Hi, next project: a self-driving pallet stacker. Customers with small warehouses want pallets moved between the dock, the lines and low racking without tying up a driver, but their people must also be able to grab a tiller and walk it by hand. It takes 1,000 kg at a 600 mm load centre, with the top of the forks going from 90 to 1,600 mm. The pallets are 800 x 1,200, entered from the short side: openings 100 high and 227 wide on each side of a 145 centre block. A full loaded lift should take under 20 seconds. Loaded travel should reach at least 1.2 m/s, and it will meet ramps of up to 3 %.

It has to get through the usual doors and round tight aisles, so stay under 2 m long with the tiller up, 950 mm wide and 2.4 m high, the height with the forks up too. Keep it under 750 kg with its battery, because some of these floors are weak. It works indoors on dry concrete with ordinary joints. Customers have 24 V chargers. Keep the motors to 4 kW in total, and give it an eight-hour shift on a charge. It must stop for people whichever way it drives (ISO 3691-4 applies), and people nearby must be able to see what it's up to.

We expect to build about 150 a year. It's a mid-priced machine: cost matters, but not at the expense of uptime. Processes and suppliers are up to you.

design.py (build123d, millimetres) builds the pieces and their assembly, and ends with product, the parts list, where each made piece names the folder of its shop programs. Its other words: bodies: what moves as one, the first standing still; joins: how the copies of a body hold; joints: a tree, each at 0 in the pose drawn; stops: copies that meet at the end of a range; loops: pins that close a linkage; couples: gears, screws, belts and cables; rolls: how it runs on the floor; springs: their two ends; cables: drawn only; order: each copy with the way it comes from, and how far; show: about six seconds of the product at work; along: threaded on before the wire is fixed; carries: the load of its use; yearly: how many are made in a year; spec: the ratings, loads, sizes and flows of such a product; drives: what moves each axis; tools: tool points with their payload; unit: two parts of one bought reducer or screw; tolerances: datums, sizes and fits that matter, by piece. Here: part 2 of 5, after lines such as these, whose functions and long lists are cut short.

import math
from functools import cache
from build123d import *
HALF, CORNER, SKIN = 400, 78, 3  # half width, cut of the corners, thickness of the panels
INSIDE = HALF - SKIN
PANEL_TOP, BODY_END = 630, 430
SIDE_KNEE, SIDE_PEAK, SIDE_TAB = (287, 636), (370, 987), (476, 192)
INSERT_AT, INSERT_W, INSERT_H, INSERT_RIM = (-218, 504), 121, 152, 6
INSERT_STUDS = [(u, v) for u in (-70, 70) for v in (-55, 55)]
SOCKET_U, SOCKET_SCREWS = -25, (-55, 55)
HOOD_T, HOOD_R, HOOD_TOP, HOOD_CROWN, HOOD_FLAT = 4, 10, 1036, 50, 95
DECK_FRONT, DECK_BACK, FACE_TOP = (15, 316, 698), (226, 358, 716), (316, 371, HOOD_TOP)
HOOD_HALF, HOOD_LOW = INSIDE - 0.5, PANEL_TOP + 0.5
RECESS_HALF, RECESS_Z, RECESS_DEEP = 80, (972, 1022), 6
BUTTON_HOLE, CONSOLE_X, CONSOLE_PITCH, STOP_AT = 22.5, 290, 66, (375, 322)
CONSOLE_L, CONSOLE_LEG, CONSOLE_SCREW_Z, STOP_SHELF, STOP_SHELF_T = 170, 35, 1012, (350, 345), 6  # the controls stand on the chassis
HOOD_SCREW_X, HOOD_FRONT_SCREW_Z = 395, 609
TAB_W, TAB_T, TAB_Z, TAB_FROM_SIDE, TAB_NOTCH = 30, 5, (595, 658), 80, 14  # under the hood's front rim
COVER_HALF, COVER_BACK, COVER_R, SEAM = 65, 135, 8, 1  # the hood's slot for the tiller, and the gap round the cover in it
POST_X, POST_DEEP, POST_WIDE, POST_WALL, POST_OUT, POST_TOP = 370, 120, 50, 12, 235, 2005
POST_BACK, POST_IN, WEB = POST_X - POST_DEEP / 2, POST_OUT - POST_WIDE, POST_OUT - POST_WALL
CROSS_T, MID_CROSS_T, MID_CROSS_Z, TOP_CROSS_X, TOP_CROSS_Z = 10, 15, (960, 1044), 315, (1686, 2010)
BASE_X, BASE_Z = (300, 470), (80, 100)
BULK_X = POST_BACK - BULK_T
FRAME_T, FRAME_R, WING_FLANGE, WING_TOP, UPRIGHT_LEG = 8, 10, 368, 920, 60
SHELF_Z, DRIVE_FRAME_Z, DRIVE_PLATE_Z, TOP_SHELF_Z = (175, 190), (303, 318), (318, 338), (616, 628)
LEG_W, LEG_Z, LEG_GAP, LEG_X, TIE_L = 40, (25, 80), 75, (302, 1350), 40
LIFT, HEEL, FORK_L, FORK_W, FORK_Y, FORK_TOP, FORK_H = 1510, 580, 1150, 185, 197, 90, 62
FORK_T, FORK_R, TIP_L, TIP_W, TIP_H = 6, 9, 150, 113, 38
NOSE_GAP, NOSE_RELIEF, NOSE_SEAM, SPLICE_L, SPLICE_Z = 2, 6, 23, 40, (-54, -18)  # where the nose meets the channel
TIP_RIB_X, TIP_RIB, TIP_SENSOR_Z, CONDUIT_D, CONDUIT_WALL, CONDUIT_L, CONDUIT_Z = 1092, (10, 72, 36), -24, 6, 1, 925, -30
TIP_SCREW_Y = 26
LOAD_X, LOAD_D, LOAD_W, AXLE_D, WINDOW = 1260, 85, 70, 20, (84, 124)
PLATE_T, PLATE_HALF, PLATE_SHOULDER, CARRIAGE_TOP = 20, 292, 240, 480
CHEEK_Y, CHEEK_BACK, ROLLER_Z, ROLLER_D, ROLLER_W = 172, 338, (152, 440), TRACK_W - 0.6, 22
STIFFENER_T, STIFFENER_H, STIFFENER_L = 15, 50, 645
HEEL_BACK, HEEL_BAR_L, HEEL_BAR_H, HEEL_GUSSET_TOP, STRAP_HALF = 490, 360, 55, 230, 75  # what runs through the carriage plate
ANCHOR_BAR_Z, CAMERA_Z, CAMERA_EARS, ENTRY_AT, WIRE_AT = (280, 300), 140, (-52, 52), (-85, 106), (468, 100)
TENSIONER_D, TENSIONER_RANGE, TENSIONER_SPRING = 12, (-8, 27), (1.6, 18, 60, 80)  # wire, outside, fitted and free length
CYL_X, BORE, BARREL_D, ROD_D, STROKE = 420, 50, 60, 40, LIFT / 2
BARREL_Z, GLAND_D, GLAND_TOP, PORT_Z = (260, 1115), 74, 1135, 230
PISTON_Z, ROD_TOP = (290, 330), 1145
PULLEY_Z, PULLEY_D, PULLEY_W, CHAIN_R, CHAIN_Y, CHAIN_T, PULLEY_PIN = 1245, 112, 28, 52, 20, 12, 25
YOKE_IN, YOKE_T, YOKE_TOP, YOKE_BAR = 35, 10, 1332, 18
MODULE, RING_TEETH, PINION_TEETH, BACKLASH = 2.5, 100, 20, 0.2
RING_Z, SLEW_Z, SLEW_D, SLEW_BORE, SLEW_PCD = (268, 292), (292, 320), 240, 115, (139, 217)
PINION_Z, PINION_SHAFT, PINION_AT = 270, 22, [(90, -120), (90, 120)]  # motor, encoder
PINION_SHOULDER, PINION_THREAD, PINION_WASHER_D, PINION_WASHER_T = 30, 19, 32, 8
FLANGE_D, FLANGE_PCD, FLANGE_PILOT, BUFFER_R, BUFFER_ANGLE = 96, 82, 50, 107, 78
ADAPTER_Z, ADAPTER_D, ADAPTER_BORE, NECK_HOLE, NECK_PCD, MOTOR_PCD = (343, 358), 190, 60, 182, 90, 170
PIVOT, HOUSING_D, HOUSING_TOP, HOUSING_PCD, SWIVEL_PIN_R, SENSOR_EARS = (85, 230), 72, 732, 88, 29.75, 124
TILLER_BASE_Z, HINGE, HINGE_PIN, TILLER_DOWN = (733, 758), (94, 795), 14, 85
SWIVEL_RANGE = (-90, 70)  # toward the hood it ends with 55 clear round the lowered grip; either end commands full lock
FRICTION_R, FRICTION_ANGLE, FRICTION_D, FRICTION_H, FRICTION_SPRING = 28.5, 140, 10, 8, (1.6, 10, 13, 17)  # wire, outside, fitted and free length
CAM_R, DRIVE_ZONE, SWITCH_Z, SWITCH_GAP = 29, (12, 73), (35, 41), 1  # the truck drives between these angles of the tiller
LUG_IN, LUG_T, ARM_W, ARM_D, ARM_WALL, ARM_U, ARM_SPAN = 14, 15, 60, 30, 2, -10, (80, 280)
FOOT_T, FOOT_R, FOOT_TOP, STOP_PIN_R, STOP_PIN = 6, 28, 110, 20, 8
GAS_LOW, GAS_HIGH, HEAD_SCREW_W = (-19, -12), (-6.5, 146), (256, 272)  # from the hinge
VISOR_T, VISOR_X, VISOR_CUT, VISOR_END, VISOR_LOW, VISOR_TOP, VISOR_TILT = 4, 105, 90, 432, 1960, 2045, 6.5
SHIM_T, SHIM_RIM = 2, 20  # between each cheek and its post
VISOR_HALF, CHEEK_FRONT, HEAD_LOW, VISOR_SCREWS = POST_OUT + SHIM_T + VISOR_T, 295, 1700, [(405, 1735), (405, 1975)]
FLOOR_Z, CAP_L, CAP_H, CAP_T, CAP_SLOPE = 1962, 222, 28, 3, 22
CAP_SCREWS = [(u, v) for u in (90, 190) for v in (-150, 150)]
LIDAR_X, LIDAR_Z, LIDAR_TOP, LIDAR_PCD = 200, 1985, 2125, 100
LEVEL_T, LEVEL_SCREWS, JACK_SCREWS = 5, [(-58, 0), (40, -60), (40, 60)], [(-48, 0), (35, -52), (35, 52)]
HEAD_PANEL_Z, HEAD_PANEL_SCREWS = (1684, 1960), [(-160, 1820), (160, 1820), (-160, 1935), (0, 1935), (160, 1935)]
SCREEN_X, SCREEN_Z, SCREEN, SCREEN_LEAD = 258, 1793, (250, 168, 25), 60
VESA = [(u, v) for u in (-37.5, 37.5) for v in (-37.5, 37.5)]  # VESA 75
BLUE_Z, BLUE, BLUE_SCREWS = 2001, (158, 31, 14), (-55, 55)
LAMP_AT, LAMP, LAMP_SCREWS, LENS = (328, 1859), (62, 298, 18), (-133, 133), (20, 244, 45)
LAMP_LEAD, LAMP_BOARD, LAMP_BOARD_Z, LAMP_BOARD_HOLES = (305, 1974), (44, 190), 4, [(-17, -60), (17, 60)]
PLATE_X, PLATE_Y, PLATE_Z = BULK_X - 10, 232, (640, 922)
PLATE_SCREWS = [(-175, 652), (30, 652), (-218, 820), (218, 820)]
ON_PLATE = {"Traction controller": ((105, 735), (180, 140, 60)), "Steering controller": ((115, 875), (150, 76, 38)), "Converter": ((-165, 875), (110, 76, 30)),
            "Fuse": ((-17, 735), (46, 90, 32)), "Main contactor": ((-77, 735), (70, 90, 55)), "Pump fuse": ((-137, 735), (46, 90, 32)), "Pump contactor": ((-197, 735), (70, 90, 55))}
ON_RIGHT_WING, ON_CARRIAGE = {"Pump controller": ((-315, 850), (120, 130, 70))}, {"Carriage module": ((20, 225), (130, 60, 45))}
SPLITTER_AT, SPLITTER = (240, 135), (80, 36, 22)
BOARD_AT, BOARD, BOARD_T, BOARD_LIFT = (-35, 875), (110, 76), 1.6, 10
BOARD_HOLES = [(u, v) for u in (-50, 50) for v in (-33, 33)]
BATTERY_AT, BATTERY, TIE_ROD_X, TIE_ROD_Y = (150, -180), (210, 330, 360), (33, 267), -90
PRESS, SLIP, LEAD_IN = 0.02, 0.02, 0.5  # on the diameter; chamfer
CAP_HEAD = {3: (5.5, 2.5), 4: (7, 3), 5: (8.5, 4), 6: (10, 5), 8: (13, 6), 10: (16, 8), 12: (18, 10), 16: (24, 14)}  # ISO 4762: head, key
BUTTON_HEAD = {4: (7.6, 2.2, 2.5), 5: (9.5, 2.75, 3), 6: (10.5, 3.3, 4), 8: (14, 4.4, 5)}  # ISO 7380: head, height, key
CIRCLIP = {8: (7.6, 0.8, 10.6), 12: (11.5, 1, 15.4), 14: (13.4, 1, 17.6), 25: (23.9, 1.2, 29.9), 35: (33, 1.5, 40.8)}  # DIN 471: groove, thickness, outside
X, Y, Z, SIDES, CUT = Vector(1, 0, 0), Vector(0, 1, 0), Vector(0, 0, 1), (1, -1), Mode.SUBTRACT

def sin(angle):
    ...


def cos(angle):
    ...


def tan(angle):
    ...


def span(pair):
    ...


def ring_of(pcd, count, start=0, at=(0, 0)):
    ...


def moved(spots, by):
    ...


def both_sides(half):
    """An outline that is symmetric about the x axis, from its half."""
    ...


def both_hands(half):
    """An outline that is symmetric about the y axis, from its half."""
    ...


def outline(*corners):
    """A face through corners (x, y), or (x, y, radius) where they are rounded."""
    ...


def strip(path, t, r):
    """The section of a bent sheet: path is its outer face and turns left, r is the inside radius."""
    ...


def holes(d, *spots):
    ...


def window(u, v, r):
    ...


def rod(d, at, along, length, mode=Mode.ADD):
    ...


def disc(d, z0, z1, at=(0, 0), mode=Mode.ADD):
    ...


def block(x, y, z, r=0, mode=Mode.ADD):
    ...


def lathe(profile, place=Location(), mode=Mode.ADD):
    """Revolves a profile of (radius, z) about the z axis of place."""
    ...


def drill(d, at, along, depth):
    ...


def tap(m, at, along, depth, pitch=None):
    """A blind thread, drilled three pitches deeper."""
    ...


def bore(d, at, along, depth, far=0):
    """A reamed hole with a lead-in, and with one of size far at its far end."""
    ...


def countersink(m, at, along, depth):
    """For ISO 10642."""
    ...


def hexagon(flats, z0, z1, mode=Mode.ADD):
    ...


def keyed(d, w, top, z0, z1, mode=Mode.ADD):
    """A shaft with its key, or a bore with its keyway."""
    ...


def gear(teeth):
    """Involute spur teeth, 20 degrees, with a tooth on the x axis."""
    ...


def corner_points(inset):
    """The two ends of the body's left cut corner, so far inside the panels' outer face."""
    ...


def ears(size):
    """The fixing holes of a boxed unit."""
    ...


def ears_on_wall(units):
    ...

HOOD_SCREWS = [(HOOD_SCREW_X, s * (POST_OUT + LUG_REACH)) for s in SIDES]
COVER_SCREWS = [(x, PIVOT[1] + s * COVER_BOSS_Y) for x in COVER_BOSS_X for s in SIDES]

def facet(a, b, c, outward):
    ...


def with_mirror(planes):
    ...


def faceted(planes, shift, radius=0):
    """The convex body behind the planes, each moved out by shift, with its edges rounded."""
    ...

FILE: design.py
@cache
def hood_body(wall):
    """The hood's solid shape, so far inside its outer face; it runs on past the trimmed edges."""
    front, flank = (0, HALF - CORNER, PANEL_TOP), (CORNER, HALF, PANEL_TOP)
    nose = (*corner_points(DECK_FRONT[0])[0], DECK_FRONT[2])
    hip, knee, peak = (CORNER, INSIDE, PANEL_TOP + 4), (SIDE_KNEE[0], INSIDE, SIDE_KNEE[1] + 6), (SIDE_PEAK[0], INSIDE, SIDE_PEAK[1] + 3)
    foot, brow = (DECK_BACK[0] - HOOD_CROWN, HOOD_FLAT, DECK_BACK[2]), (FACE_TOP[0] - HOOD_CROWN, HOOD_FLAT, HOOD_TOP)
    face = facet(foot, brow, Vector(foot) + Y, -X)
    waste = [Plane((0, 0, PANEL_TOP - 60), z_dir=-Z), *with_mirror([Plane((0, HALF + 20, SIDE_PEAK[1]), z_dir=(0, 1, 0.1))])]
    deck = [facet(front, DECK_FRONT, Vector(front) + Y, -X), facet(DECK_FRONT, DECK_BACK, Vector(DECK_FRONT) + Y, Z), Plane((BODY_END, 0, 0), z_dir=X),
            *with_mirror([facet(front, flank, nose, Y), facet(DECK_FRONT, DECK_BACK, hip, Z), facet(DECK_BACK, hip, knee, Z)])]
    tower = [face, Plane((0, 0, HOOD_TOP), z_dir=Z), Plane((BODY_END + 20, 0, HOOD_TOP), z_dir=(1, 0, 0.2)),
             *with_mirror([facet(foot, brow, DECK_BACK, -X), facet(DECK_BACK, FACE_TOP, knee, Y), facet(FACE_TOP, peak, Vector(peak) + X, Y)])]
    low, high = (Vector(foot) + (Vector(brow) - Vector(foot)) * ((z - foot[2]) / (HOOD_TOP - foot[2])) for z in RECESS_Z)
    up, out = (high - low).normalized(), face.z_dir
    recess = [facet(high, high + Y, low + up * 10 - out * RECESS_DEEP, -out), Plane(low, z_dir=-out * cos(30) - up * sin(30)), face.offset(5),
              *with_mirror([Plane((low.X, RECESS_HALF, low.Z), z_dir=-out * cos(30) + Y * sin(30))])]
    with BuildPart() as body:
        add(faceted(deck + waste, -wall, HOOD_R - wall))
        add(faceted(tower + waste, -wall, HOOD_R - wall))
        add(faceted(recess, wall), mode=CUT)
    return body.part


BUTTONS, STOP_BUTTONS = [(CONSOLE_X, k * CONSOLE_PITCH) for k in (1, 0, -1)], [(STOP_AT[0], s * STOP_AT[1]) for s in SIDES]
MAST_GAP, HOOD_SCREW_HOLE, STOP_HOLE, TILLER_HOLE = 1.5, 8, 34, HOUSING_D + 3  # the hood lifts off over the stop buttons


def make_hood():
    with BuildPart() as hood:
        add(hood_body(0))
        add(hood_body(HOOD_T), mode=CUT)
        block((-10, BODY_END), (-HOOD_HALF, HOOD_HALF), (HOOD_LOW, HOOD_TOP + 10), mode=Mode.INTERSECT)
        block((POST_BACK - MAST_GAP, BODY_END + 20), (-POST_OUT - MAST_GAP, POST_OUT + MAST_GAP), (HOOD_TOP - 20, HOOD_TOP + 1), 3, CUT)
        block((POST_BACK - CONSOLE_LEG - MAST_GAP, BODY_END), (-CONSOLE_L / 2 - MAST_GAP, CONSOLE_L / 2 + MAST_GAP), (HOOD_TOP - 20, HOOD_TOP + 1), 3, CUT)
        block((-20, COVER_BACK), (PIVOT[1] - COVER_HALF, PIVOT[1] + COVER_HALF), (PANEL_TOP, DECK_BACK[2]), COVER_R, CUT)
        for at in STOP_BUTTONS:
            disc(STOP_HOLE, HOOD_TOP - HOOD_T, HOOD_TOP, at, CUT)
        for at in HOOD_SCREWS:
            disc(HOOD_SCREW_HOLE, HOOD_TOP - HOOD_T, HOOD_TOP, at, CUT)
    return hood.part


def make_hood_tab():
    """Bonded inside the hood's front wall; it drops behind the end panel and is screwed to it."""
    lean = math.degrees(math.atan2(DECK_FRONT[0], DECK_FRONT[2] - PANEL_TOP))
    bend = PANEL_TOP - (HOOD_T / cos(lean) - SKIN) / tan(lean)
    with BuildPart() as tab:
        with BuildSketch(Plane.XZ):
            add(strip([(SKIN + (TAB_Z[1] - bend) * tan(lean), TAB_Z[1]), (SKIN, bend), (SKIN, TAB_Z[0])], TAB_T, TAB_T))
        extrude(amount=TAB_W / 2, both=True)
        rod(6, (SKIN, 0, HOOD_FRONT_SCREW_Z), X, TAB_T, CUT)
    return tab.part


def make_tiller_cover():
    """Fills the hood's slot, and stays on the top shelf when the hood is lifted off."""
    half = COVER_HALF - SEAM
    with BuildPart() as cover:
        add(hood_body(0))
        add(hood_body(HOOD_T), mode=CUT)
        block((-20, COVER_BACK - SEAM), (PIVOT[1] - half, PIVOT[1] + half), (HOOD_LOW, DECK_BACK[2]), COVER_R - SEAM, Mode.INTERSECT)
        disc(TILLER_HOLE, DECK_FRONT[2] - 20, DECK_BACK[2], PIVOT, CUT)
        for x, y in COVER_SCREWS:
            deck = DECK_FRONT[2] + (x - DECK_FRONT[0]) * (DECK_BACK[2] - DECK_FRONT[2]) / (DECK_BACK[0] - DECK_FRONT[0])
            disc(10, TOP_SHELF_Z[1], deck - HOOD_T / 2, (x, y))
            disc(3.2, TOP_SHELF_Z[1], TOP_SHELF_Z[1] + 16, (x, y), CUT)
    return cover.part


def make_socket_insert():
    """Its face stands through the end panel; z points out of the truck."""
    with BuildPart() as insert:
        block((-INSERT_W / 2, INSERT_W / 2), (-INSERT_H / 2, INSERT_H / 2), (-SKIN, 2), 6)
        chamfer(insert.edges().group_by(Axis.Z)[-1], 1)
        block((INSERT_RIM - INSERT_W / 2, INSERT_W / 2 - INSERT_RIM), (INSERT_RIM - INSERT_H / 2, INSERT_H / 2 - INSERT_RIM), (1, 2), 3, CUT)
        block((-INSERT_W / 2 - 18, INSERT_W / 2 + 18), (-INSERT_H / 2 - 4, INSERT_H / 2 + 4), (-SKIN - 3, -SKIN), 8)
        block((SOCKET_U - 21, SOCKET_U + 21), (-63, 63), (-16, -SKIN - 3), 5)
        block((SOCKET_U - 17, SOCKET_U + 17), (-42, 42), (-16, 2), 3, CUT)
        block((SOCKET_U + 25, INSERT_W / 2 - 4), (-INSERT_H / 2 + 4, INSERT_H / 2 - 4), (-SKIN - 3, -1), 4, CUT)  # cored from behind
        for at in INSERT_STUDS:
            disc(4.6, -SKIN - 3, -SKIN, at, CUT)
        for v in SOCKET_SCREWS:
            disc(2.2, -16, -6, (SOCKET_U, v), CUT)
    return insert.part


# ---------------------------------------------------------------- forks and carriage
NOSE_ANGLE, FORK_INSIDE = math.degrees(math.atan2((FORK_W - TIP_W) / 2, TIP_L)), FORK_W / 2 - FORK_T
HEEL_BAR_W, HEEL_LOW = 2 * (FORK_Y - CHEEK_Y) - PLATE_T, FORK_TOP - FORK_T - STIFFENER_H  # the bar fills the gap between cheek and gusset
TIP_SCREWS = [(TIP_RIB_X + TIP_RIB[0] / 2, s * TIP_SCREW_Y) for s in SIDES]


def make_fork():
    """Its heel lies at x = 0 and its top at z = 0. The top sheet runs on through the carriage plate as a strap, so that no butt weld carries its pull.
    The nose's flanges meet the channel's in a V, which is welded and dressed flush."""
    half, taper, bend = FORK_W / 2, FORK_L - TIP_L, FORK_R + FORK_T
    slant = Vector(TIP_L, (TIP_W - FORK_W) / 2).normalized()
    length = math.hypot(TIP_L, (FORK_W - TIP_W) / 2)
    flange = strip([(0, -FORK_H), (0, 0), (-bend - 3, 0)], FORK_T, FORK_R)
    with BuildPart() as fork:
        with BuildSketch(Plane.YZ):
            add(strip([(half, -FORK_H), (half, 0), (-half, 0), (-half, -FORK_H)], FORK_T, FORK_R))
        extrude(amount=taper - NOSE_GAP)
        across = Z.cross(slant)
        root, tip = (Vector(taper, half) + slant * s - across * (bend + 2) for s in (0, length))
        with BuildSketch():
            add(outline(*both_sides([(taper - NOSE_GAP, root.Y), (tip.X, tip.Y)])))
        extrude(amount=-FORK_T)
        back, inner, outer = HEEL_BACK - HEEL, HEEL_BAR_W / 2 - 0.5, HEEL_BAR_W / 2 + PLATE_T
        with BuildSketch():  # the strap, slotted for cheek and gusset
            add(outline(*both_sides([(0, STRAP_HALF), (-PLATE_T - 10, STRAP_HALF), (back, outer + 12), (back, outer), (-PLATE_T, outer), (-PLATE_T, inner), (back, inner)])))
        extrude(amount=-FORK_T)
        with BuildPart(mode=Mode.PRIVATE) as nose:
            extrude(Plane(Vector(taper, half) + slant * NOSE_RELIEF, x_dir=across, z_dir=slant) * flange, length - NOSE_RELIEF)
            side = Plane(Vector(taper, half), x_dir=slant, z_dir=-across)
            extrude(side * outline((0, -FORK_H), (NOSE_RELIEF, -FORK_H), (NOSE_RELIEF, -NOSE_SEAM), (0, -NOSE_SEAM)), FORK_T)
            extrude(side * outline((NOSE_RELIEF, -FORK_H), (length, -FORK_H), (length, -TIP_H)), FORK_T, mode=CUT)
        add(nose.part)
        add(nose.part.mirror(Plane.XZ))
        with BuildSketch():
            with Locations((LOAD_X - HEEL, 0)):
                RectangleRounded(*WINDOW, 5)
        extrude(amount=-FORK_T, mode=CUT)
        for at in TIP_SCREWS:
            countersink(5, (*at, 0), -Z, FORK_T)
    return fork.part


def make_nose_splice():
    """Backs the seam inside a flange, and carries the nose's bending across it."""
    with BuildPart() as splice:
        with BuildSketch():
            add(strip([(SPLICE_L * cos(NOSE_ANGLE), -SPLICE_L * sin(NOSE_ANGLE)), (0, 0), (-SPLICE_L, 0)], FORK_T, FORK_R))
        extrude(amount=span(SPLICE_Z) / 2, both=True)
    return splice.part


def make_tip_rib():
    thick, wide, high = TIP_RIB
    with BuildPart() as rib:
        with BuildSketch(Plane.YZ):
            add(outline(*both_hands([(wide / 2, -FORK_T - high, 8), (wide / 2, -FORK_T)])))
            holes(18, (0, TIP_SENSOR_Z))
        extrude(amount=thick)
        for _, y in TIP_SCREWS:
            tap(5, (thick / 2, y, -FORK_T), -Z, 12)
    return rib.part


def make_fork_conduit():
    return make_sleeve(CONDUIT_D - 2 * CONDUIT_WALL, CONDUIT_D, CONDUIT_L)


def make_fork_stiffener():
    with BuildPart() as bar:
        Box(STIFFENER_L, STIFFENER_T, STIFFENER_H, align=(Align.MIN, Align.CENTER, Align.MAX))
    return bar.part


def make_heel_bar():
    """Runs through the carriage plate between the stiffeners, and on between cheek and gusset: it carries the heel's compression unbroken."""
    with BuildPart() as bar:
        Box(HEEL_BAR_L, HEEL_BAR_W, HEEL_BAR_H, align=(Align.MIN, Align.CENTER, Align.MAX))
    return bar.part


def make_heel_gusset():
    """Backs the fork's outer stiffener as the cheek backs the inner one."""
    front = HEEL - PLATE_T
    with BuildPart() as gusset:
        with BuildSketch(Plane.XZ):
            add(outline((HEEL_BACK, HEEL_LOW), (front, HEEL_LOW), (front, HEEL_GUSSET_TOP), (front - 12, HEEL_GUSSET_TOP), (HEEL_BACK, FORK_TOP + 15, 20)))
        extrude(amount=PLATE_T / 2, both=True)
    return gusset.part


def make_carriage_plate():
    low, under = FORK_TOP - FORK_H, FORK_TOP - FORK_T
    with BuildPart() as plate:
        with BuildSketch(Plane.YZ):
            add(outline(*both_hands([(PLATE_HALF, low, 3), (PLATE_HALF, PLATE_SHOULDER, 25), (CHEEK_Y + 35, PLATE_SHOULDER + 70, 40), (CHEEK_Y + 35, CARRIAGE_TOP + 10, 20)])))
            for side in SIDES:  # it rides over the leg bars; the fork tip's lead passes beside the inner one
                window(sorted((side * (FORK_Y - FORK_INSIDE), side * (FORK_Y + LEG_GAP / 2 + LEG_W + 2))), (0, under - 1), 3)
                with Locations((side * FORK_Y, FORK_TOP)):  # the fork's strap is welded here on both faces
                    Rectangle(2 * STRAP_HALF + 1, 2 * FORK_T, align=(Align.CENTER, Align.MAX), mode=CUT)
            window((-36, 36), (CAMERA_Z - 14, CAMERA_Z + 14), 6)
            window((-120, 120), (ANCHOR_BAR_Z[1] + 45, CARRIAGE_TOP - 50), 30)
            holes(5, *[(y, CAMERA_Z) for y in CAMERA_EARS], *ears_on_wall(ON_CARRIAGE))
            holes(18, ENTRY_AT)
        extrude(amount=PLATE_T)
    return plate.part


def make_carriage_cheek():
    front = HEEL - PLATE_T
    with BuildPart() as cheek:
        with BuildSketch(Plane.XZ):
            add(outline((CHEEK_BACK, BASE_Z[1], 6), (BASE_X[1] + 5, BASE_Z[1], 4), (HEEL_BACK, HEEL_LOW), (front, HEEL_LOW), (front, CARRIAGE_TOP), (CHEEK_BACK, CARRIAGE_TOP, 6)))
            holes(30.4, *[(POST_X, z) for z in ROLLER_Z])
        extrude(amount=PLATE_T / 2, both=True)
    return cheek.part


TENSIONER_HOLE = TENSIONER_D + 0.4


def make_anchor_bar():
    half, back = CHEEK_Y - PLATE_T / 2, CYL_X + GLAND_D / 2 + 2
    with BuildPart() as bar:
        with BuildSketch():
            add(outline(*both_sides([(back, half), (HEEL - PLATE_T, half)])))
            holes(5, WIRE_AT)
        extrude(amount=span(ANCHOR_BAR_Z))
        for y, d in ((CHAIN_Y, 13), (-CHAIN_Y, 13), (0, TENSIONER_HOLE)):
            disc(d, 0, span(ANCHOR_BAR_Z), (CYL_X + CHAIN_R, y), CUT)
    return bar.part


def groove(d, z):
    """The profile of a DIN 471 groove that starts at z."""
    root, t, _ = CIRCLIP[d]
    return [(root / 2, z), (root / 2, z + t + 0.1)]


STUB_SPIGOT, STUB_SHOULDER, PAD_SEAT, PAD_SEAT_DEEP, PAD_SPIGOT, PAD_SET = 26, 6, 18, 18, 15, 2
STUB_END = STUB_SHOULDER + ROLLER_W + 5
STUB = [(0, -STUB_SPIGOT), (14, -STUB_SPIGOT), (15, 1 - STUB_SPIGOT), (15, 0), (22.5, 0), (22.5, STUB_SHOULDER), (17.5 + PRESS / 2, STUB_SHOULDER), (17.5 + PRESS / 2, STUB_SHOULDER + ROLLER_W), *groove(35, STUB_SHOULDER + ROLLER_W),
        (17.5, STUB_SHOULDER + ROLLER_W + 1.6), (17.5, STUB_END - 1), (16.5, STUB_END), (0, STUB_END)]
PAD_BORE = [(0, 0), (PAD_SEAT / 2 + LEAD_IN, 0), (PAD_SEAT / 2, -LEAD_IN), (PAD_SEAT / 2, -PAD_SEAT_DEEP), (PAD_SEAT / 2 - 2, -PAD_SEAT_DEEP - 2), (0, -PAD_SEAT_DEEP - 2)]
PAD_H = WEB - CHEEK_Y - PLATE_T / 2 - STUB_END - PAD_SET - 0.4  # a screw through the stub sets each pad 0.4 off the web, from 2 in to 4 out
PAD = [(0, -PAD_SPIGOT), (PAD_SEAT / 2 - 0.5, -PAD_SPIGOT), (PAD_SEAT / 2 + 0.03, 1 - PAD_SPIGOT), (PAD_SEAT / 2 + 0.03, 0), (12, 0), (12, PAD_H - 1), (11, PAD_H), (0, PAD_H)]


def turned(profile):
    with BuildPart() as piece:
        lathe(profile)
    return piece.part


def make_roller_stub():
    with BuildPart() as stub:
        lathe(STUB)
        disc(16, -STUB_SPIGOT, STUB_END, mode=CUT)
        lathe(PAD_BORE, Pos(0, 0, STUB_END), CUT)
    return stub.part


def make_side_pad():
    return turned(PAD)


TENSIONER_HEAD, TENSIONER_BORE, TENSIONER_THREAD = 16, 6.5, 8
TENSIONER_STOP, TENSIONER_CLIP = TENSIONER_SPRING[2] - TENSIONER_RANGE[1], TENSIONER_SPRING[2] + span(ANCHOR_BAR_Z) - TENSIONER_RANGE[0]
TENSIONER_TOP = TENSIONER_CLIP + 4
TENSIONER = [(TENSIONER_BORE / 2, -TENSIONER_HEAD), (9, -TENSIONER_HEAD), (9, 0), (7.2, 0), (7.2, TENSIONER_STOP), (TENSIONER_D / 2, TENSIONER_STOP), (TENSIONER_D / 2, TENSIONER_CLIP), *groove(TENSIONER_D, TENSIONER_CLIP),
             (TENSIONER_D / 2, TENSIONER_CLIP + 1.1), (TENSIONER_D / 2, TENSIONER_TOP - 0.5), (TENSIONER_D / 2 - 0.5, TENSIONER_TOP), (TENSIONER_BORE / 2 + 0.6, TENSIONER_TOP), (TENSIONER_BORE / 2, TENSIONER_TOP - 0.6 / tan(30))]


def make_lead_tensioner():
    """Slides in the anchor bar; the carriage's lead is clamped under it, and a spring on z = 0 keeps the lead taut as the chains stretch."""
    with BuildPart() as sleeve:
        lathe(TENSIONER)
        tap(12, (0, 0, -TENSIONER_HEAD), Z, TENSIONER_THREAD, 1.5)
    return sleeve.part


def coil(wire, outside, fitted):
    return make_sleeve(outside - 2 * wire, outside, fitted)


def make_tensioner_spring():
    return coil(*TENSIONER_SPRING[:3])


AXLE_L = LEG_GAP + 2 * LEG_W
AXLE_R = (AXLE_D - SLIP) / 2
AXLE = [(0, 0), (AXLE_R - 1, 0), (AXLE_R, 1), (AXLE_R, AXLE_L - 1), (AXLE_R - 1, AXLE_L), (0, AXLE_L)]


def make_roller_axle():
    return turned(AXLE)


# ---------------------------------------------------------------- cylinder and crosshead
PLUG_L, PLUG_TOP = BARREL_Z[0] - BASE_Z[1], PISTON_Z[0] - BASE_Z[1]
PLUG_FLOOR = PLUG_TOP - 2  # the piston rests on a boss, so that the oil reaches its whole face
# The barrel is welded in the chamfer, and the seam is dressed flush to pass the bracket.
CYLINDER_BASE = [(0, 0), (29, 0), (30, 1), (30, PLUG_L - 3), (27, PLUG_L), (24.85, PLUG_L), (24.85, PLUG_FLOOR - 1), (23.85, PLUG_FLOOR), (9, PLUG_FLOOR), (9, PLUG_TOP), (0, PLUG_TOP)]
FOOT_THREAD, PORT_THREAD, PORT_FACE, PORT_SEAT, PORT_H = 20, 15, 26.5, 26, PORT_Z - BASE_Z[1]
OIL_WAY, OIL_WAY_R, OIL_WAY_DEEP = 8, 15, PLUG_FLOOR - PORT_H + 4
BARREL_L, GLAND_THREAD, BARREL_THREAD, BARREL_RELIEF, SEAL_LEAD = span(BARREL_Z), 54, 14, 17, 15  # M54 x 1.5; the seal enters over a cone of 15 degrees
THREAD_CORE = GLAND_THREAD / 2 - 0.75
SEAL_CONE = BARREL_RELIEF + (THREAD_CORE - BORE / 2) / tan(SEAL_LEAD)
BARREL = [(BORE / 2, 0), (BARREL_D / 2, 0), (BARREL_D / 2, BARREL_L), (GLAND_THREAD / 2, BARREL_L), (GLAND_THREAD / 2, BARREL_L - BARREL_THREAD), (GLAND_THREAD / 2 + 0.2, BARREL_L - BARREL_THREAD),
          (GLAND_THREAD / 2 + 0.2, BARREL_L - BARREL_RELIEF), (THREAD_CORE, BARREL_L - BARREL_RELIEF), (BORE / 2, BARREL_L - SEAL_CONE)]
GLAND_NOSE, GLAND_H, GLAND_PILOT = PISTON_Z[1] + STROKE - BARREL_Z[1], GLAND_TOP - BARREL_Z[1], BORE / 2 - 0.02  # its nose is centred by the honed bore itself
GLAND = [(20.8, GLAND_NOSE), (GLAND_PILOT - 0.5, GLAND_NOSE), (GLAND_PILOT, GLAND_NOSE + 0.5), (GLAND_PILOT, -BARREL_THREAD), (25.8, -BARREL_THREAD), (GLAND_THREAD / 2, 1.2 - BARREL_THREAD), (GLAND_THREAD / 2, -3), (25.8, -3), (25.8, 0),
         (GLAND_D / 2, 0), (GLAND_D / 2, GLAND_H - 1), (GLAND_D / 2 - 1, GLAND_H), (24, GLAND_H), (24, GLAND_H - 6), (20.1, GLAND_H - 6), (20.1, GLAND_NOSE + 0.7)]
VENT_D, VENT_R, VENT_H, VENT_THREAD = 2.5, 22.5, 7, 12
SPANNER_HOLE, SPANNER_DEEP, GLAND_PCD, PISTON_PCD = 5, 6, 60, 30  # for a pin spanner
ROD_L, ROD_THREAD = ROD_TOP - PISTON_Z[1], 26
ROD = [(0, 0), (ROD_D / 2 - 0.5, 0), (ROD_D / 2, 0.5), (ROD_D / 2, ROD_L - 1.5 / tan(20)), (ROD_D / 2 - 1.5, ROD_L), (0, ROD_L)]  # the wiper goes on over the upper cone
PISTON_L, PISTON_STUD = span(PISTON_Z), 22
PISTON = [(0, 0), (23.8, 0), (24.8, 1), (24.8, 5), (21, 5), (21, 14), (24.8, 14), (24.8, 18), (23.5, 18), (23.5, 28), (24.8, 28), (24.8, PISTON_L - 1), (23.8, PISTON_L), (6.5, PISTON_L), (6.5, PISTON_L + 4),
          (8, PISTON_L + 4), (8, PISTON_L + PISTON_STUD - 1.5), (6.5, PISTON_L + PISTON_STUD), (0, PISTON_L + PISTON_STUD)]


def make_cylinder_base():
    port = (PORT_FACE, 0, PORT_H)
    with BuildPart() as base:
        lathe(CYLINDER_BASE)
        tap(12, (0, 0, 0), Z, FOOT_THREAD)
        rod(PORT_SEAT, port, X, BARREL_D / 2, CUT)  # seat of the valve's sealing ring
        drill(OIL_WAY, (-OIL_WAY_R, 0, PLUG_FLOOR), -Z, OIL_WAY_DEEP)
        drill(OIL_WAY, port, -X, PORT_FACE + OIL_WAY_R + 2)
        tap(16, port, -X, PORT_THREAD, 1.5)  # port M16 x 1.5
    return base.part


def make_cylinder_barrel():
    return turned(BARREL)  # honed tube


def make_cylinder_gland():
    with BuildPart() as gland:
        lathe(GLAND)
        for at in ring_of(GLAND_PCD, 2):
            drill(SPANNER_HOLE, (*at, GLAND_H), -Z, SPANNER_DEEP)
        drill(VENT_D, (0, VENT_R, GLAND_NOSE), Z, VENT_H - GLAND_NOSE + 1)  # vents the rod side through the breather
        tap(5, (0, GLAND_D / 2, VENT_H), -Y, VENT_THREAD)
    return gland.part


def make_piston():
    with BuildPart() as piston:
        lathe(PISTON)
        for at in ring_of(PISTON_PCD, 2):
            drill(SPANNER_HOLE, (*at, 0), Z, SPANNER_DEEP)
    return piston.part


def make_piston_rod():
    with BuildPart() as bar:
        lathe(ROD)
        tap(16, (0, 0, 0), Z, ROD_THREAD)
        tap(16, (0, 0, ROD_L), -Z, ROD_THREAD)
    return bar.part


def make_crosshead_foot():
    with BuildPart() as foot:
        with BuildSketch():
            Rectangle(56, 2 * YOKE_IN)
            holes(17.5, (0, 0))
        extrude(amount=20)
    return foot.part


def make_crosshead_cheek():
    low, top = ROD_TOP - PULLEY_Z, YOKE_TOP - PULLEY_Z
    with BuildPart() as cheek:
        with BuildSketch(Plane.XZ):
            add(outline((-32, low, 3), (30, low, 3), (30, -46, 8), (64, -46, 8), (64, 60, 8), (-4, 60, 4), (-4, top, 3), (-32, top, 3)))
        extrude(amount=YOKE_T / 2, both=True)
        bore(PULLEY_PIN, (0, -YOKE_T / 2, 0), Y, YOKE_T)
    return cheek.part


def make_crosshead_bar():
    """One ties the cheeks; another stands on edge over the pulleys, and keeps slack chains and the lead in their grooves."""
    with BuildPart() as bar:
        with BuildSketch():
            Rectangle(YOKE_BAR, 2 * YOKE_IN)
        extrude(amount=YOKE_T)
    return bar.part


def sheave(width, root, slot, bore):
    r, w = PULLEY_D / 2, width / 2
    return [(bore / 2 + 0.5, -w), (r - 0.5, -w), (r, 0.5 - w), (r, -slot / 2), (root, -slot / 2), (root, slot / 2), (r, slot / 2), (r, w - 0.5), (r - 0.5, w), (bore / 2 + 0.5, w), (bore / 2, w - 0.5), (bore / 2, 0.5 - w)]


def headed_pin(d, grip, head, high):
    """A pin whose head bears on z = 0, with a circlip's groove at grip."""
    r, end = d / 2 - 0.02, grip + CIRCLIP[d][1] + 0.1
    return [(0, -high), (head / 2 - 0.5, -high), (head / 2, 0.5 - high), (head / 2, 0), (r, 0), (r, grip), *groove(d, grip), (r, end), (r, end + 2), (r - 0.5, end + 2.5), (0, end + 2.5)]


CHAIN_PULLEY, CABLE_SHEAVE = sheave(PULLEY_W, CHAIN_R - CHAIN_T / 2, 21, 28), sheave(11.4, CHAIN_R - 2.5, 5.6, PULLEY_PIN + 0.2)
PULLEY_GRIP, HINGE_GRIP, GAS_GRIP = 2 * (YOKE_IN + YOKE_T) + 0.4, ARM_W + 2 * FOOT_T + 0.4, ARM_W + 0.4
GAS_PIN = 8
PULLEY_PIN_SHAPE, HINGE_PIN_SHAPE, GAS_PIN_SHAPE = headed_pin(PULLEY_PIN, PULLEY_GRIP, 31, 4), headed_pin(HINGE_PIN, HINGE_GRIP, 21, 3), headed_pin(GAS_PIN, GAS_GRIP, 12, 2)


def make_chain_pulley():
    return turned(CHAIN_PULLEY)


def make_cable_sheave():
    return turned(CABLE_SHEAVE)


def make_pulley_pin():
    return turned(PULLEY_PIN_SHAPE)


# ---------------------------------------------------------------- steering
RING_L, RING_HUB, RING_FACE, PINION_FACE, PINION_L = span(RING_Z), 172, 22, 21, 36
RING_TIP, PINION_TIP, KEY_W, KEY_TOP = MODULE * (RING_TEETH + 2) / 2, MODULE * (PINION_TEETH + 2) / 2, 6, 13.8
RING_BLANK = [(SLEW_BORE / 2 + 1, 0), (RING_TIP, 0), (RING_TIP, RING_FACE), (RING_HUB / 2, RING_FACE), (RING_HUB / 2, RING_L), (SLEW_BORE / 2 + 1, RING_L), (SLEW_BORE / 2, RING_L - 1), (SLEW_BORE / 2, 1)]
PINION_R = PINION_SHAFT / 2
PINION_BLANK = [(PINION_R, 0), (PINION_TIP, 0), (PINION_TIP, PINION_FACE), (19, PINION_FACE), (19, PINION_L - 1), (18, PINION_L), (PINION_R + 0.5, PINION_L), (PINION_R, PINION_L - 0.5)]


def make_ring_gear():
    with BuildPart() as ring:
        extrude(gear(RING_TEETH), RING_FACE, dir=Z)
        disc(RING_HUB, RING_FACE, RING_L)
        lathe([(0, RING_L), *RING_BLANK[-3:], RING_BLANK[0], (0, 0)], mode=CUT)
        for at in ring_of(SLEW_PCD[0], 8, 22.5):
            disc(9, 0, RING_L, at, CUT)
    return ring.part


def make_steering_pinion():
    with BuildPart() as pinion:
        extrude(gear(PINION_TEETH), PINION_FACE, dir=Z)
        lathe([(0, PINION_FACE), *PINION_BLANK[3:], (0, PINION_L - 0.5)])
        keyed(PINION_SHAFT, KEY_W, KEY_TOP, 0, PINION_L, CUT)  # JS9 for a DIN 6885 key
    return pinion.part


PINION_WASHER = [(4.5, 0), (PINION_WASHER_D / 2, 0), (PINION_WASHER_D / 2, PINION_WASHER_T - 1), (PINION_WASHER_D / 2 - 1, PINION_WASHER_T), (4.5, PINION_WASHER_T)]


def make_pinion_washer():
    """A screw in the shaft's end draws it up, and clamps the pinion against the shaft's shoulder."""
    return turned(PINION_WASHER)


def make_motor_adapter():
    with BuildPart() as adapter:
        with BuildSketch():
            Circle(ADAPTER_D / 2)
            add(outline(*both_sides([(-BUFFER_R - 7, 8, 3), (0, 8)])))  # meets the buffers past 90 degrees
            holes(8, *ring_of(MOTOR_PCD, 4, 45))
        extrude(amount=span(ADAPTER_Z))
        bore(ADAPTER_BORE, (0, 0, span(ADAPTER_Z)), -Z, span(ADAPTER_Z), LEAD_IN)  # H7: one bore centres the motor on the gearbox
        for at in ring_of(NECK_PCD, 6):
            countersink(6, (*at, span(ADAPTER_Z)), -Z, span(ADAPTER_Z))
    return adapter.part


# ---------------------------------------------------------------- tiller
HOUSING_L = HOUSING_TOP - TOP_SHELF_Z[1]
SEAT_L = HOUSING_L - 6
TILLER_HOUSING = [(24, 0), (52, 0), (52, 9), (51, 10), (HOUSING_D / 2, 10), (HOUSING_D / 2, HOUSING_L - 1), (HOUSING_D / 2 - 1, HOUSING_L), (20.5, HOUSING_L), (20.5, SEAT_L), (23.5, SEAT_L), (23.5, 0.5)]
SPACER_D, SPACER_WALL, SPACER_L, SHAFT_BORE, TILLER_SEAT = 46, 2, SEAT_L - 24, 12, 30
SHAFT_LOW, SHAFT_CLIP, SHAFT_TOP = -36, -30, TILLER_BASE_Z[1] - TOP_SHELF_Z[1]
JOURNAL_R, SHAFT_R = (25 - SLIP) / 2, (TILLER_SEAT + 3 * PRESS) / 2  # g6 in the 6005 bearings
TILLER_SHAFT = [(SHAFT_BORE / 2 + 1.2, SHAFT_LOW), (JOURNAL_R - 1, SHAFT_LOW), (JOURNAL_R, SHAFT_LOW + 1), (JOURNAL_R, SHAFT_CLIP - 1.3), *groove(25, SHAFT_CLIP - 1.3), (JOURNAL_R, SHAFT_CLIP), (JOURNAL_R, SEAT_L),
                (SHAFT_R, SEAT_L), (SHAFT_R, SHAFT_TOP - 1), (SHAFT_R - 0.5, SHAFT_TOP), (SHAFT_BORE / 2, SHAFT_TOP), (SHAFT_BORE / 2, SHAFT_LOW + 1.2 / tan(30))]
SWIVEL_SLOT, SWIVEL_DEEP, SWIVEL_SEAT, BASE_SCREW_Z = STOP_PIN + 0.4, 7, 24, 15
STOP_SEAT, DOWEL_SEAT = STOP_PIN - PRESS, 6 - PRESS  # reamed undersize for m6 dowels

FRICTION_AT = [(FRICTION_R * cos(FRICTION_ANGLE), s * FRICTION_R * sin(FRICTION_ANGLE)) for s in SIDES]
FRICTION_HOLE, FRICTION_DEEP = FRICTION_D + 0.4, HOUSING_TOP + FRICTION_H + FRICTION_SPRING[2] - TILLER_BASE_Z[0]
FRICTION_PLUG = [(0, 0), (FRICTION_D / 2 - 0.5, 0), (FRICTION_D / 2, 0.5), (FRICTION_D / 2, FRICTION_H), (0, FRICTION_H)]


def make_tiller_housing():
    with BuildPart() as housing:
        lathe(TILLER_HOUSING)
        for at in ring_of(HOUSING_PCD, 4, 45):
            disc(9, 0, 10, at, CUT)
        drill(STOP_SEAT, (SWIVEL_PIN_R, 0, HOUSING_L), -Z, SWIVEL_SEAT)
    return housing.part


def make_bearing_spacer():
    with BuildPart() as tube:
        disc(SPACER_D, 0, SPACER_L)
        disc(SPACER_D - 2 * SPACER_WALL, 0, SPACER_L, mode=CUT)
    return tube.part


def make_tiller_shaft():
    return turned(TILLER_SHAFT)


def make_tiller_base():
    with BuildPart() as base:
        block((-36, 38), (-36, 36), (0, span(TILLER_BASE_Z)), 18)
        bore(TILLER_SEAT, (0, 0, 0), Z, span(TILLER_BASE_Z))
        with BuildSketch():  # the housing's pin runs here and limits the swivel
            SlotArc(Edge.make_circle(SWIVEL_PIN_R, start_angle=-SWIVEL_RANGE[1], end_angle=-SWIVEL_RANGE[0]), SWIVEL_SLOT)
        extrude(amount=SWIVEL_DEEP, mode=CUT)
        rod(8, (0, 0, BASE_SCREW_Z), X, 38, CUT)
        for at in FRICTION_AT:
            disc(FRICTION_HOLE, 0, FRICTION_DEEP, at, CUT)
    return base.part


def make_friction_plug():
    """Two of them rub on the housing with 110 N each: the swivel stays where it is left, up to 2 N m."""
    return turned(FRICTION_PLUG)


def make_plug_spring():
    return coil(*FRICTION_SPRING[:3])


def make_tiller_lug():
    """About the hinge; the stop pin meets its shoulder when upright and its horn when lowered. The rim's raised arc is the cam of the brake switch."""
    low, hub = TILLER_BASE_Z[1] - HINGE[1], STOP_PIN_R - STOP_PIN / 2 - 1
    along, ahead = Vector(cos(TILLER_DOWN), sin(TILLER_DOWN)), Vector(-sin(TILLER_DOWN), cos(TILLER_DOWN))
    root, horn = (ahead * (STOP_PIN / 2) + along * r for r in (0, FOOT_R - 2))
    start, end = (90 + angle for angle in DRIVE_ZONE)
    middle, half = (start + end) / 2, (end - start) / 2
    cam = [(r * cos(angle), r * sin(angle), *more) for r, angle, *more in ((CAM_R, start), (CAM_R / cos(half), middle, CAM_R), (CAM_R, end), (CAM_R - 4, end + 3), (CAM_R - 3, end + 24))]
    with BuildPart() as lug:
        with BuildSketch(Plane.XZ):
            add(outline((-34, low), (24, low), (26, -STOP_PIN / 2), (root.X, -STOP_PIN / 2), (root.X, root.Y), (horn.X, horn.Y), *cam, (-32, -10, 4)))
            Circle(hub)
        extrude(amount=LUG_T / 2, both=True)
        bore(16, (0, -LUG_T / 2, 0), Y, LUG_T, LEAD_IN)
        bore(DOWEL_SEAT, (GAS_LOW[0], -LUG_T / 2, GAS_LOW[1]), Y, LUG_T)
    return lug.part


def make_tiller_cheek():
    front, back = ARM_U - ARM_D / 2 - 5, ARM_U + ARM_D / 2 + 2
    with BuildPart() as cheek:
        with BuildSketch(Plane.XZ):
            add(outline((front, FOOT_TOP, 3), (front, -FOOT_R, FOOT_R), (FOOT_R + 1, -FOOT_R, FOOT_R), (FOOT_R + 1, 25, 60), (back, FOOT_TOP, 3)))
        extrude(amount=FOOT_T / 2, both=True)
        bore(HINGE_PIN, (0, -FOOT_T / 2, 0), Y, FOOT_T)
        bore(STOP_SEAT, (STOP_PIN_R, -FOOT_T / 2, 0), Y, FOOT_T)
    return cheek.part


def make_tiller_front():
    with BuildPart() as plate:
        with BuildSketch(Plane.YZ):
            add(outline(*both_hands([(LUG_IN, 62, 4), (LUG_IN, 40), (ARM_W / 2, 40), (ARM_W / 2, FOOT_TOP)])))
        extrude(amount=5)
    return plate.part


SWITCH_Y, SWITCH_L = -LUG_IN - LUG_T / 2, SWITCH_Z[1] - CAM_R - SWITCH_GAP


def make_switch_bracket():
    with BuildPart() as bracket:
        with BuildSketch():
            add(outline(*both_hands([(12, -ARM_W / 2), (12, SWITCH_Y + 10, 5)])))
            holes(8, (0, SWITCH_Y))
        extrude(amount=span(SWITCH_Z))
    return bracket.part


def make_tiller_arm():
    with BuildPart() as tube:
        block((-ARM_D / 2, ARM_D / 2), (-ARM_W / 2, ARM_W / 2), ARM_SPAN, 2 * ARM_WALL)
        block((ARM_WALL - ARM_D / 2, ARM_D / 2 - ARM_WALL), (ARM_WALL - ARM_W / 2, ARM_W / 2 - ARM_WALL), ARM_SPAN, ARM_WALL, CUT)
        rod(GAS_PIN + 0.1, (GAS_HIGH[0] - ARM_U, -ARM_W / 2, GAS_HIGH[1]), Y, ARM_W, CUT)
        for w in HEAD_SCREW_W:
            rod(6.6, (-ARM_D / 2, 0, w), X, ARM_D, CUT)
    return tube.part


def make_hinge_pin():
    return turned(HINGE_PIN_SHAPE)


def make_spring_pin():
    return turned(GAS_PIN_SHAPE)


# ---------------------------------------------------------------- head
def visor_outline(inset, end):
    """The visor in plan, with x = 0 at its front face."""
    return both_sides([(end, VISOR_HALF - inset), (VISOR_CUT + inset * tan(22.5), VISOR_HALF - inset), (inset, VISOR_HALF - VISOR_CUT - inset * tan(22.5))])


def make_visor_band():
    corner, slant = VISOR_X + VISOR_CUT, VISOR_CUT / cos(45)
    top, low = VISOR_TOP - VISOR_CUT * tan(VISOR_TILT), VISOR_LOW - 13
    with BuildPart() as band:
        with BuildSketch(Plane.XY.offset(HEAD_LOW)):
            add(strip(moved(visor_outline(0, VISOR_END - VISOR_X), (VISOR_X, 0)), VISOR_T, VISOR_T))
        extrude(amount=VISOR_TOP - HEAD_LOW)
        block((VISOR_X, corner + 6), (-VISOR_HALF, VISOR_HALF), (HEAD_LOW, low), mode=CUT)
        block((VISOR_X, VISOR_X + 20), (VISOR_CUT - VISOR_HALF, VISOR_HALF - VISOR_CUT), (low, VISOR_LOW), mode=CUT)
        for side in SIDES:
            along = Vector(cos(45), side * cos(45))
            with BuildSketch(Plane((VISOR_X, side * (VISOR_HALF - VISOR_CUT), 0), x_dir=along, z_dir=along.cross(Z))):
                add(outline((6, VISOR_TOP), (slant - 6, top), (slant + 12, top), (slant + 12, VISOR_TOP)))
                add(outline((-8, VISOR_LOW), (6, VISOR_LOW), (slant - 6, low), (-8, low)))
            extrude(amount=16, both=True, mode=CUT)
        with BuildSketch(Plane.XZ):
            add(outline((corner + 6, VISOR_TOP), (corner + 6, top), (VISOR_END, VISOR_TOP - (VISOR_END - VISOR_X) * tan(VISOR_TILT)), (VISOR_END, VISOR_TOP)))
            add(outline((corner + 6, HEAD_LOW), (corner + 6, low), (CHEEK_FRONT, low - 26, 30), (CHEEK_FRONT, HEAD_LOW)))
            for d, spots in ((9, VISOR_SCREWS), (8.5, [LAMP_LEAD]), (3, [(LAMP_AT[0], LAMP_AT[1] + v) for v in LAMP_SCREWS])):
                with Locations(*spots):
                    Circle(d / 2)
        extrude(amount=VISOR_HALF, both=True, mode=CUT)
        for y, d in (*((y, 5.5) for y in BLUE_SCREWS), (0, 10.5)):
            rod(d, (VISOR_X, y, BLUE_Z), X, VISOR_T, CUT)
    return band.part


def make_visor_shim():
    """Slid in from the forks' side while the visor's screws are slack; it is chosen from 1 to 3 thick to suit the mast."""
    (x, low), (_, top) = VISOR_SCREWS
    with BuildPart() as shim:
        with BuildSketch(Plane.XZ):
            add(outline(*((u, v, 3) for u, v in ((x - SHIM_RIM, low - SHIM_RIM), (BODY_END, low - SHIM_RIM), (BODY_END, top + SHIM_RIM), (x - SHIM_RIM, top + SHIM_RIM)))))
            with Locations(*moved(VISOR_SCREWS, (-SHIM_RIM, 0))):
                SlotCenterToCenter(2 * SHIM_RIM, 9, mode=CUT)
        extrude(amount=SHIM_T / 2, both=True)
    return shim.part


def inside_visor(inset, end):
    return outline(*((*p, 5) if p[0] < end else p for p in visor_outline(inset, end)))


def make_visor_floor():
    with BuildPart() as floor:
        with BuildSketch():
            add(inside_visor(VISOR_T, POST_BACK - 3 - VISOR_X))
            holes(6, *moved(LEVEL_SCREWS, (LIDAR_X - VISOR_X, 0)))
            holes(5, *moved(JACK_SCREWS, (LIDAR_X - VISOR_X, 0)))
            holes(4, *[(SPLITTER_AT[0] - VISOR_X + v, SPLITTER_AT[1] - u) for u, v in ears(SPLITTER)])
        extrude(amount=VISOR_T)
    return floor.part


ROOF_TOP = CAP_H - CAP_T + 1 - 30
ROOF_SHIFT = (VISOR_T - ROOF_TOP) * tan(VISOR_TILT) + 0.1


def make_visor_roof():
    with BuildPart() as roof:
        with BuildSketch():
            add(Pos(ROOF_SHIFT, 0) * inside_visor(VISOR_T, CAP_L - 4))
            window((20, 164), (-78, 78), 10)
            holes(4, *CAP_SCREWS)
        extrude(amount=VISOR_T)
    return roof.part


@cache
def cap_body(wall):
    """The cap's solid shape, so far inside its outer face; it runs on under the trimmed edge."""
    rim = visor_outline(0.5, CAP_L)
    planes = [Plane((0, 0, CAP_H), z_dir=Z), Plane((0, 0, -30), z_dir=-Z)]
    for a, b in zip(rim, rim[1:] + rim[:1]):
        out = (Vector(*b) - Vector(*a)).normalized().cross(Z)
        planes.append(Plane(Vector(*a), z_dir=out * cos(CAP_SLOPE) + Z * sin(CAP_SLOPE)))
    return faceted(planes, -wall, 7 - wall)


CAP_SCREW_HOLE, CAP_HOLE, CAP_HOLE_X = 5, 96, (LIDAR_X - VISOR_X) / cos(VISOR_TILT) - CAP_H * tan(VISOR_TILT)


def make_head_cap():
    with BuildPart() as cap:
        add(cap_body(0))
        add(cap_body(CAP_T), mode=CUT)
        split(bisect_by=Plane.XY)
        disc(CAP_HOLE, 0, CAP_H, (CAP_HOLE_X, 0), CUT)
        for at in CAP_SCREWS:
            disc(CAP_SCREW_HOLE, 0, CAP_H, at, CUT)
    return cap.part


def make_levelling_plate():
    """Three jack screws carry it and three screws draw it down on them; all are turned from under the visor, with the lidar running."""
    with BuildPart() as plate:
        with BuildSketch():
            add(outline(*both_sides([(-68, 48, 8), (52, 72, 8)])))
            holes(5, *LEVEL_SCREWS)
            holes(5.5, *ring_of(LIDAR_PCD, 4, 45))
        extrude(amount=LEVEL_T)
    return plate.part


def make_head_panel():
    with BuildPart() as panel:
        with BuildSketch(Plane.YZ):
            add(outline(*both_hands([(POST_IN - 2, HEAD_PANEL_Z[0], 3), (POST_IN - 2, HEAD_PANEL_Z[1], 3)])))
            holes(5.5, *HEAD_PANEL_SCREWS)
            holes(14, *moved(VESA, (0, SCREEN_Z)), (SCREEN_LEAD, SCREEN_Z))  # for the driver and the screen's cable
        extrude(amount=SKIN)
    return panel.part


BRACKET_DEEP = TOP_CROSS_X - SKIN - SCREEN_X - SCREEN[2]


def make_screen_bracket():
    with BuildPart() as bracket:
        with BuildSketch():
            add(strip(both_sides([(BRACKET_DEEP, 112), (0, 112)]), SKIN, SKIN))
        extrude(amount=70, both=True)
        for y, z in VESA:
            rod(4.5, (0, y, z), X, SKIN, CUT)
        rod(20, (0, SCREEN_LEAD, 0), X, SKIN, CUT)
    return bracket.part


def make_blue_lamp_bracket():
    with BuildPart() as bracket:
        with BuildSketch(Plane.XZ):
            add(strip([(-20, -BLUE[1] / 2 - 14), (0, -BLUE[1] / 2 - 14), (0, BLUE[1] / 2)], SKIN, SKIN))
        extrude(amount=BLUE[0] / 2, both=True)
        for y, d in (*((y, 5.5) for y in BLUE_SCREWS), (0, 10.5)):
            rod(d, (0, y, 0), -X, SKIN, CUT)
    return bracket.part


LENS_SEAT, LAMP_GRIP = 14, 12.6


def make_signal_lamp_base():
    w, h, high = LAMP
    with BuildPart() as base:
        with BuildSketch():
            RectangleRounded(w, h, 8)
        with BuildSketch(Plane.XY.offset(high)):
            RectangleRounded(w - 12, h - 14, 6)
        loft()
        with BuildSketch():
            RectangleRounded(w - 6, 252, 4)
        with BuildSketch(Plane.XY.offset(LENS_SEAT - 3)):
            RectangleRounded(w - 13, 248, 4)
        loft(mode=CUT)
        block((-LENS[0] / 2 - 0.5, LENS[0] / 2 + 0.5), (-LENS[1] / 2 - 0.5, LENS[1] / 2 + 0.5), (LENS_SEAT, high), mode=CUT)
        block((-LENS[0] / 2 + 2, LENS[0] / 2 - 2), (-LENS[1] / 2 + 8, LENS[1] / 2 - 8), (0, LENS_SEAT), mode=CUT)
        for at in LAMP_BOARD_HOLES:
            disc(7, LAMP_BOARD_Z + BOARD_T, LENS_SEAT, at)
            disc(2.2, LAMP_BOARD_Z, LENS_SEAT + 1, at, CUT)
        for v in LAMP_SCREWS:
            disc(3.6, 0, high, (0, v), CUT)
            disc(6.6, LAMP_GRIP, high, (0, v), CUT)
    return base.part


def make_signal_lens():
    with BuildPart() as lens:
        with BuildSketch(Plane.YZ):
            add(outline((-LENS[1] / 2, LENS_SEAT), (LENS[1] / 2, LENS_SEAT), (LENS[1] / 2, LAMP[2] + 3), (0, LENS[2], 40), (-LENS[1] / 2, LAMP[2] + 3)))
        extrude(amount=LENS[0] / 2, both=True)
    return lens.part


def bare_board(size, spots):
    with BuildPart() as board:
        with BuildSketch():
            Rectangle(*size)
            holes(3.2, *spots)
        extrude(amount=BOARD_T)
    return board.part


def make_lamp_board():
    return bare_board(LAMP_BOARD, LAMP_BOARD_HOLES)


# ---------------------------------------------------------------- electrics
def make_output_board():
    return bare_board(BOARD, BOARD_HOLES)


BOARD_POSTS = [(BOARD_AT[0] - u, BOARD_AT[1] + v) for u, v in BOARD_HOLES]


def make_controller_plate():
    with BuildPart() as plate:
        with BuildSketch(Plane.YZ):
            add(outline(*both_hands([(PLATE_Y, PLATE_Z[0], 8), (PLATE_Y, PLATE_Z[1], 8)])))
            holes(6.6, *PLATE_SCREWS)
            holes(5, *ears_on_wall(ON_PLATE))
            holes(3, *BOARD_POSTS)
        extrude(amount=BULK_X - PLATE_X)
    return plate.part


def make_battery_clamp():
    with BuildPart() as bar:
        with BuildSketch():
            RectangleRounded(span(TIE_ROD_X) + 26, 40, 8)
            holes(9, (-span(TIE_ROD_X) / 2, 0), (span(TIE_ROD_X) / 2, 0))
        extrude(amount=FRAME_T)
    return bar.part


# ---------------------------------------------------------------- bought: standard parts
@cache
def make_screw(standard, m, length):
    r, lead = m / 2, min(0.12 * m, 0.6)
    shank = [(0, -length), (r - lead, -length), (r, lead - length)]
    with BuildPart() as screw:
        if standard == "ISO4762":
            head, key = CAP_HEAD[m]
            lathe([*shank, (r, 0), (head / 2, 0), (head / 2, 0.9 * m), (head / 2 - 0.1 * m, m), (0, m)])
            hexagon(key, 0.45 * m, m, CUT)
        elif standard == "ISO7380":
            head, high, key = BUTTON_HEAD[m]
            lathe([*shank, (r, 0), (head / 2, 0), (head / 2, 0.15 * high), (0.44 * head, 0.45 * high), (0.32 * head, high - 0.2 * high), (0.2 * head, high), (0, high)])
            hexagon(key, 0.4 * high, high, CUT)
        elif standard == "ISO10642":
            lathe([*shank, (r, -0.62 * m), (1.12 * m, 0), (0, 0)])
            hexagon(BUTTON_HEAD[m][2], -0.44 * m, 0, CUT)
        elif standard == "ISO4026":
            lathe([*shank, (r, 0), (0, 0)])
            hexagon(r, -0.52 * m, 0, CUT)
        elif standard == "TAPPING":
            lathe([(0, -length), (0.3, -length), (r, 0.8 * m - length), (r, 0), (0.95 * m, 0), (0.95 * m, 0.48 * m), (0.62 * m, 0.83 * m), (0, 0.83 * m)])
        else:
            lathe([(0, -length), (r, -length), (r, 0), (0, 0)])
    return screw.part
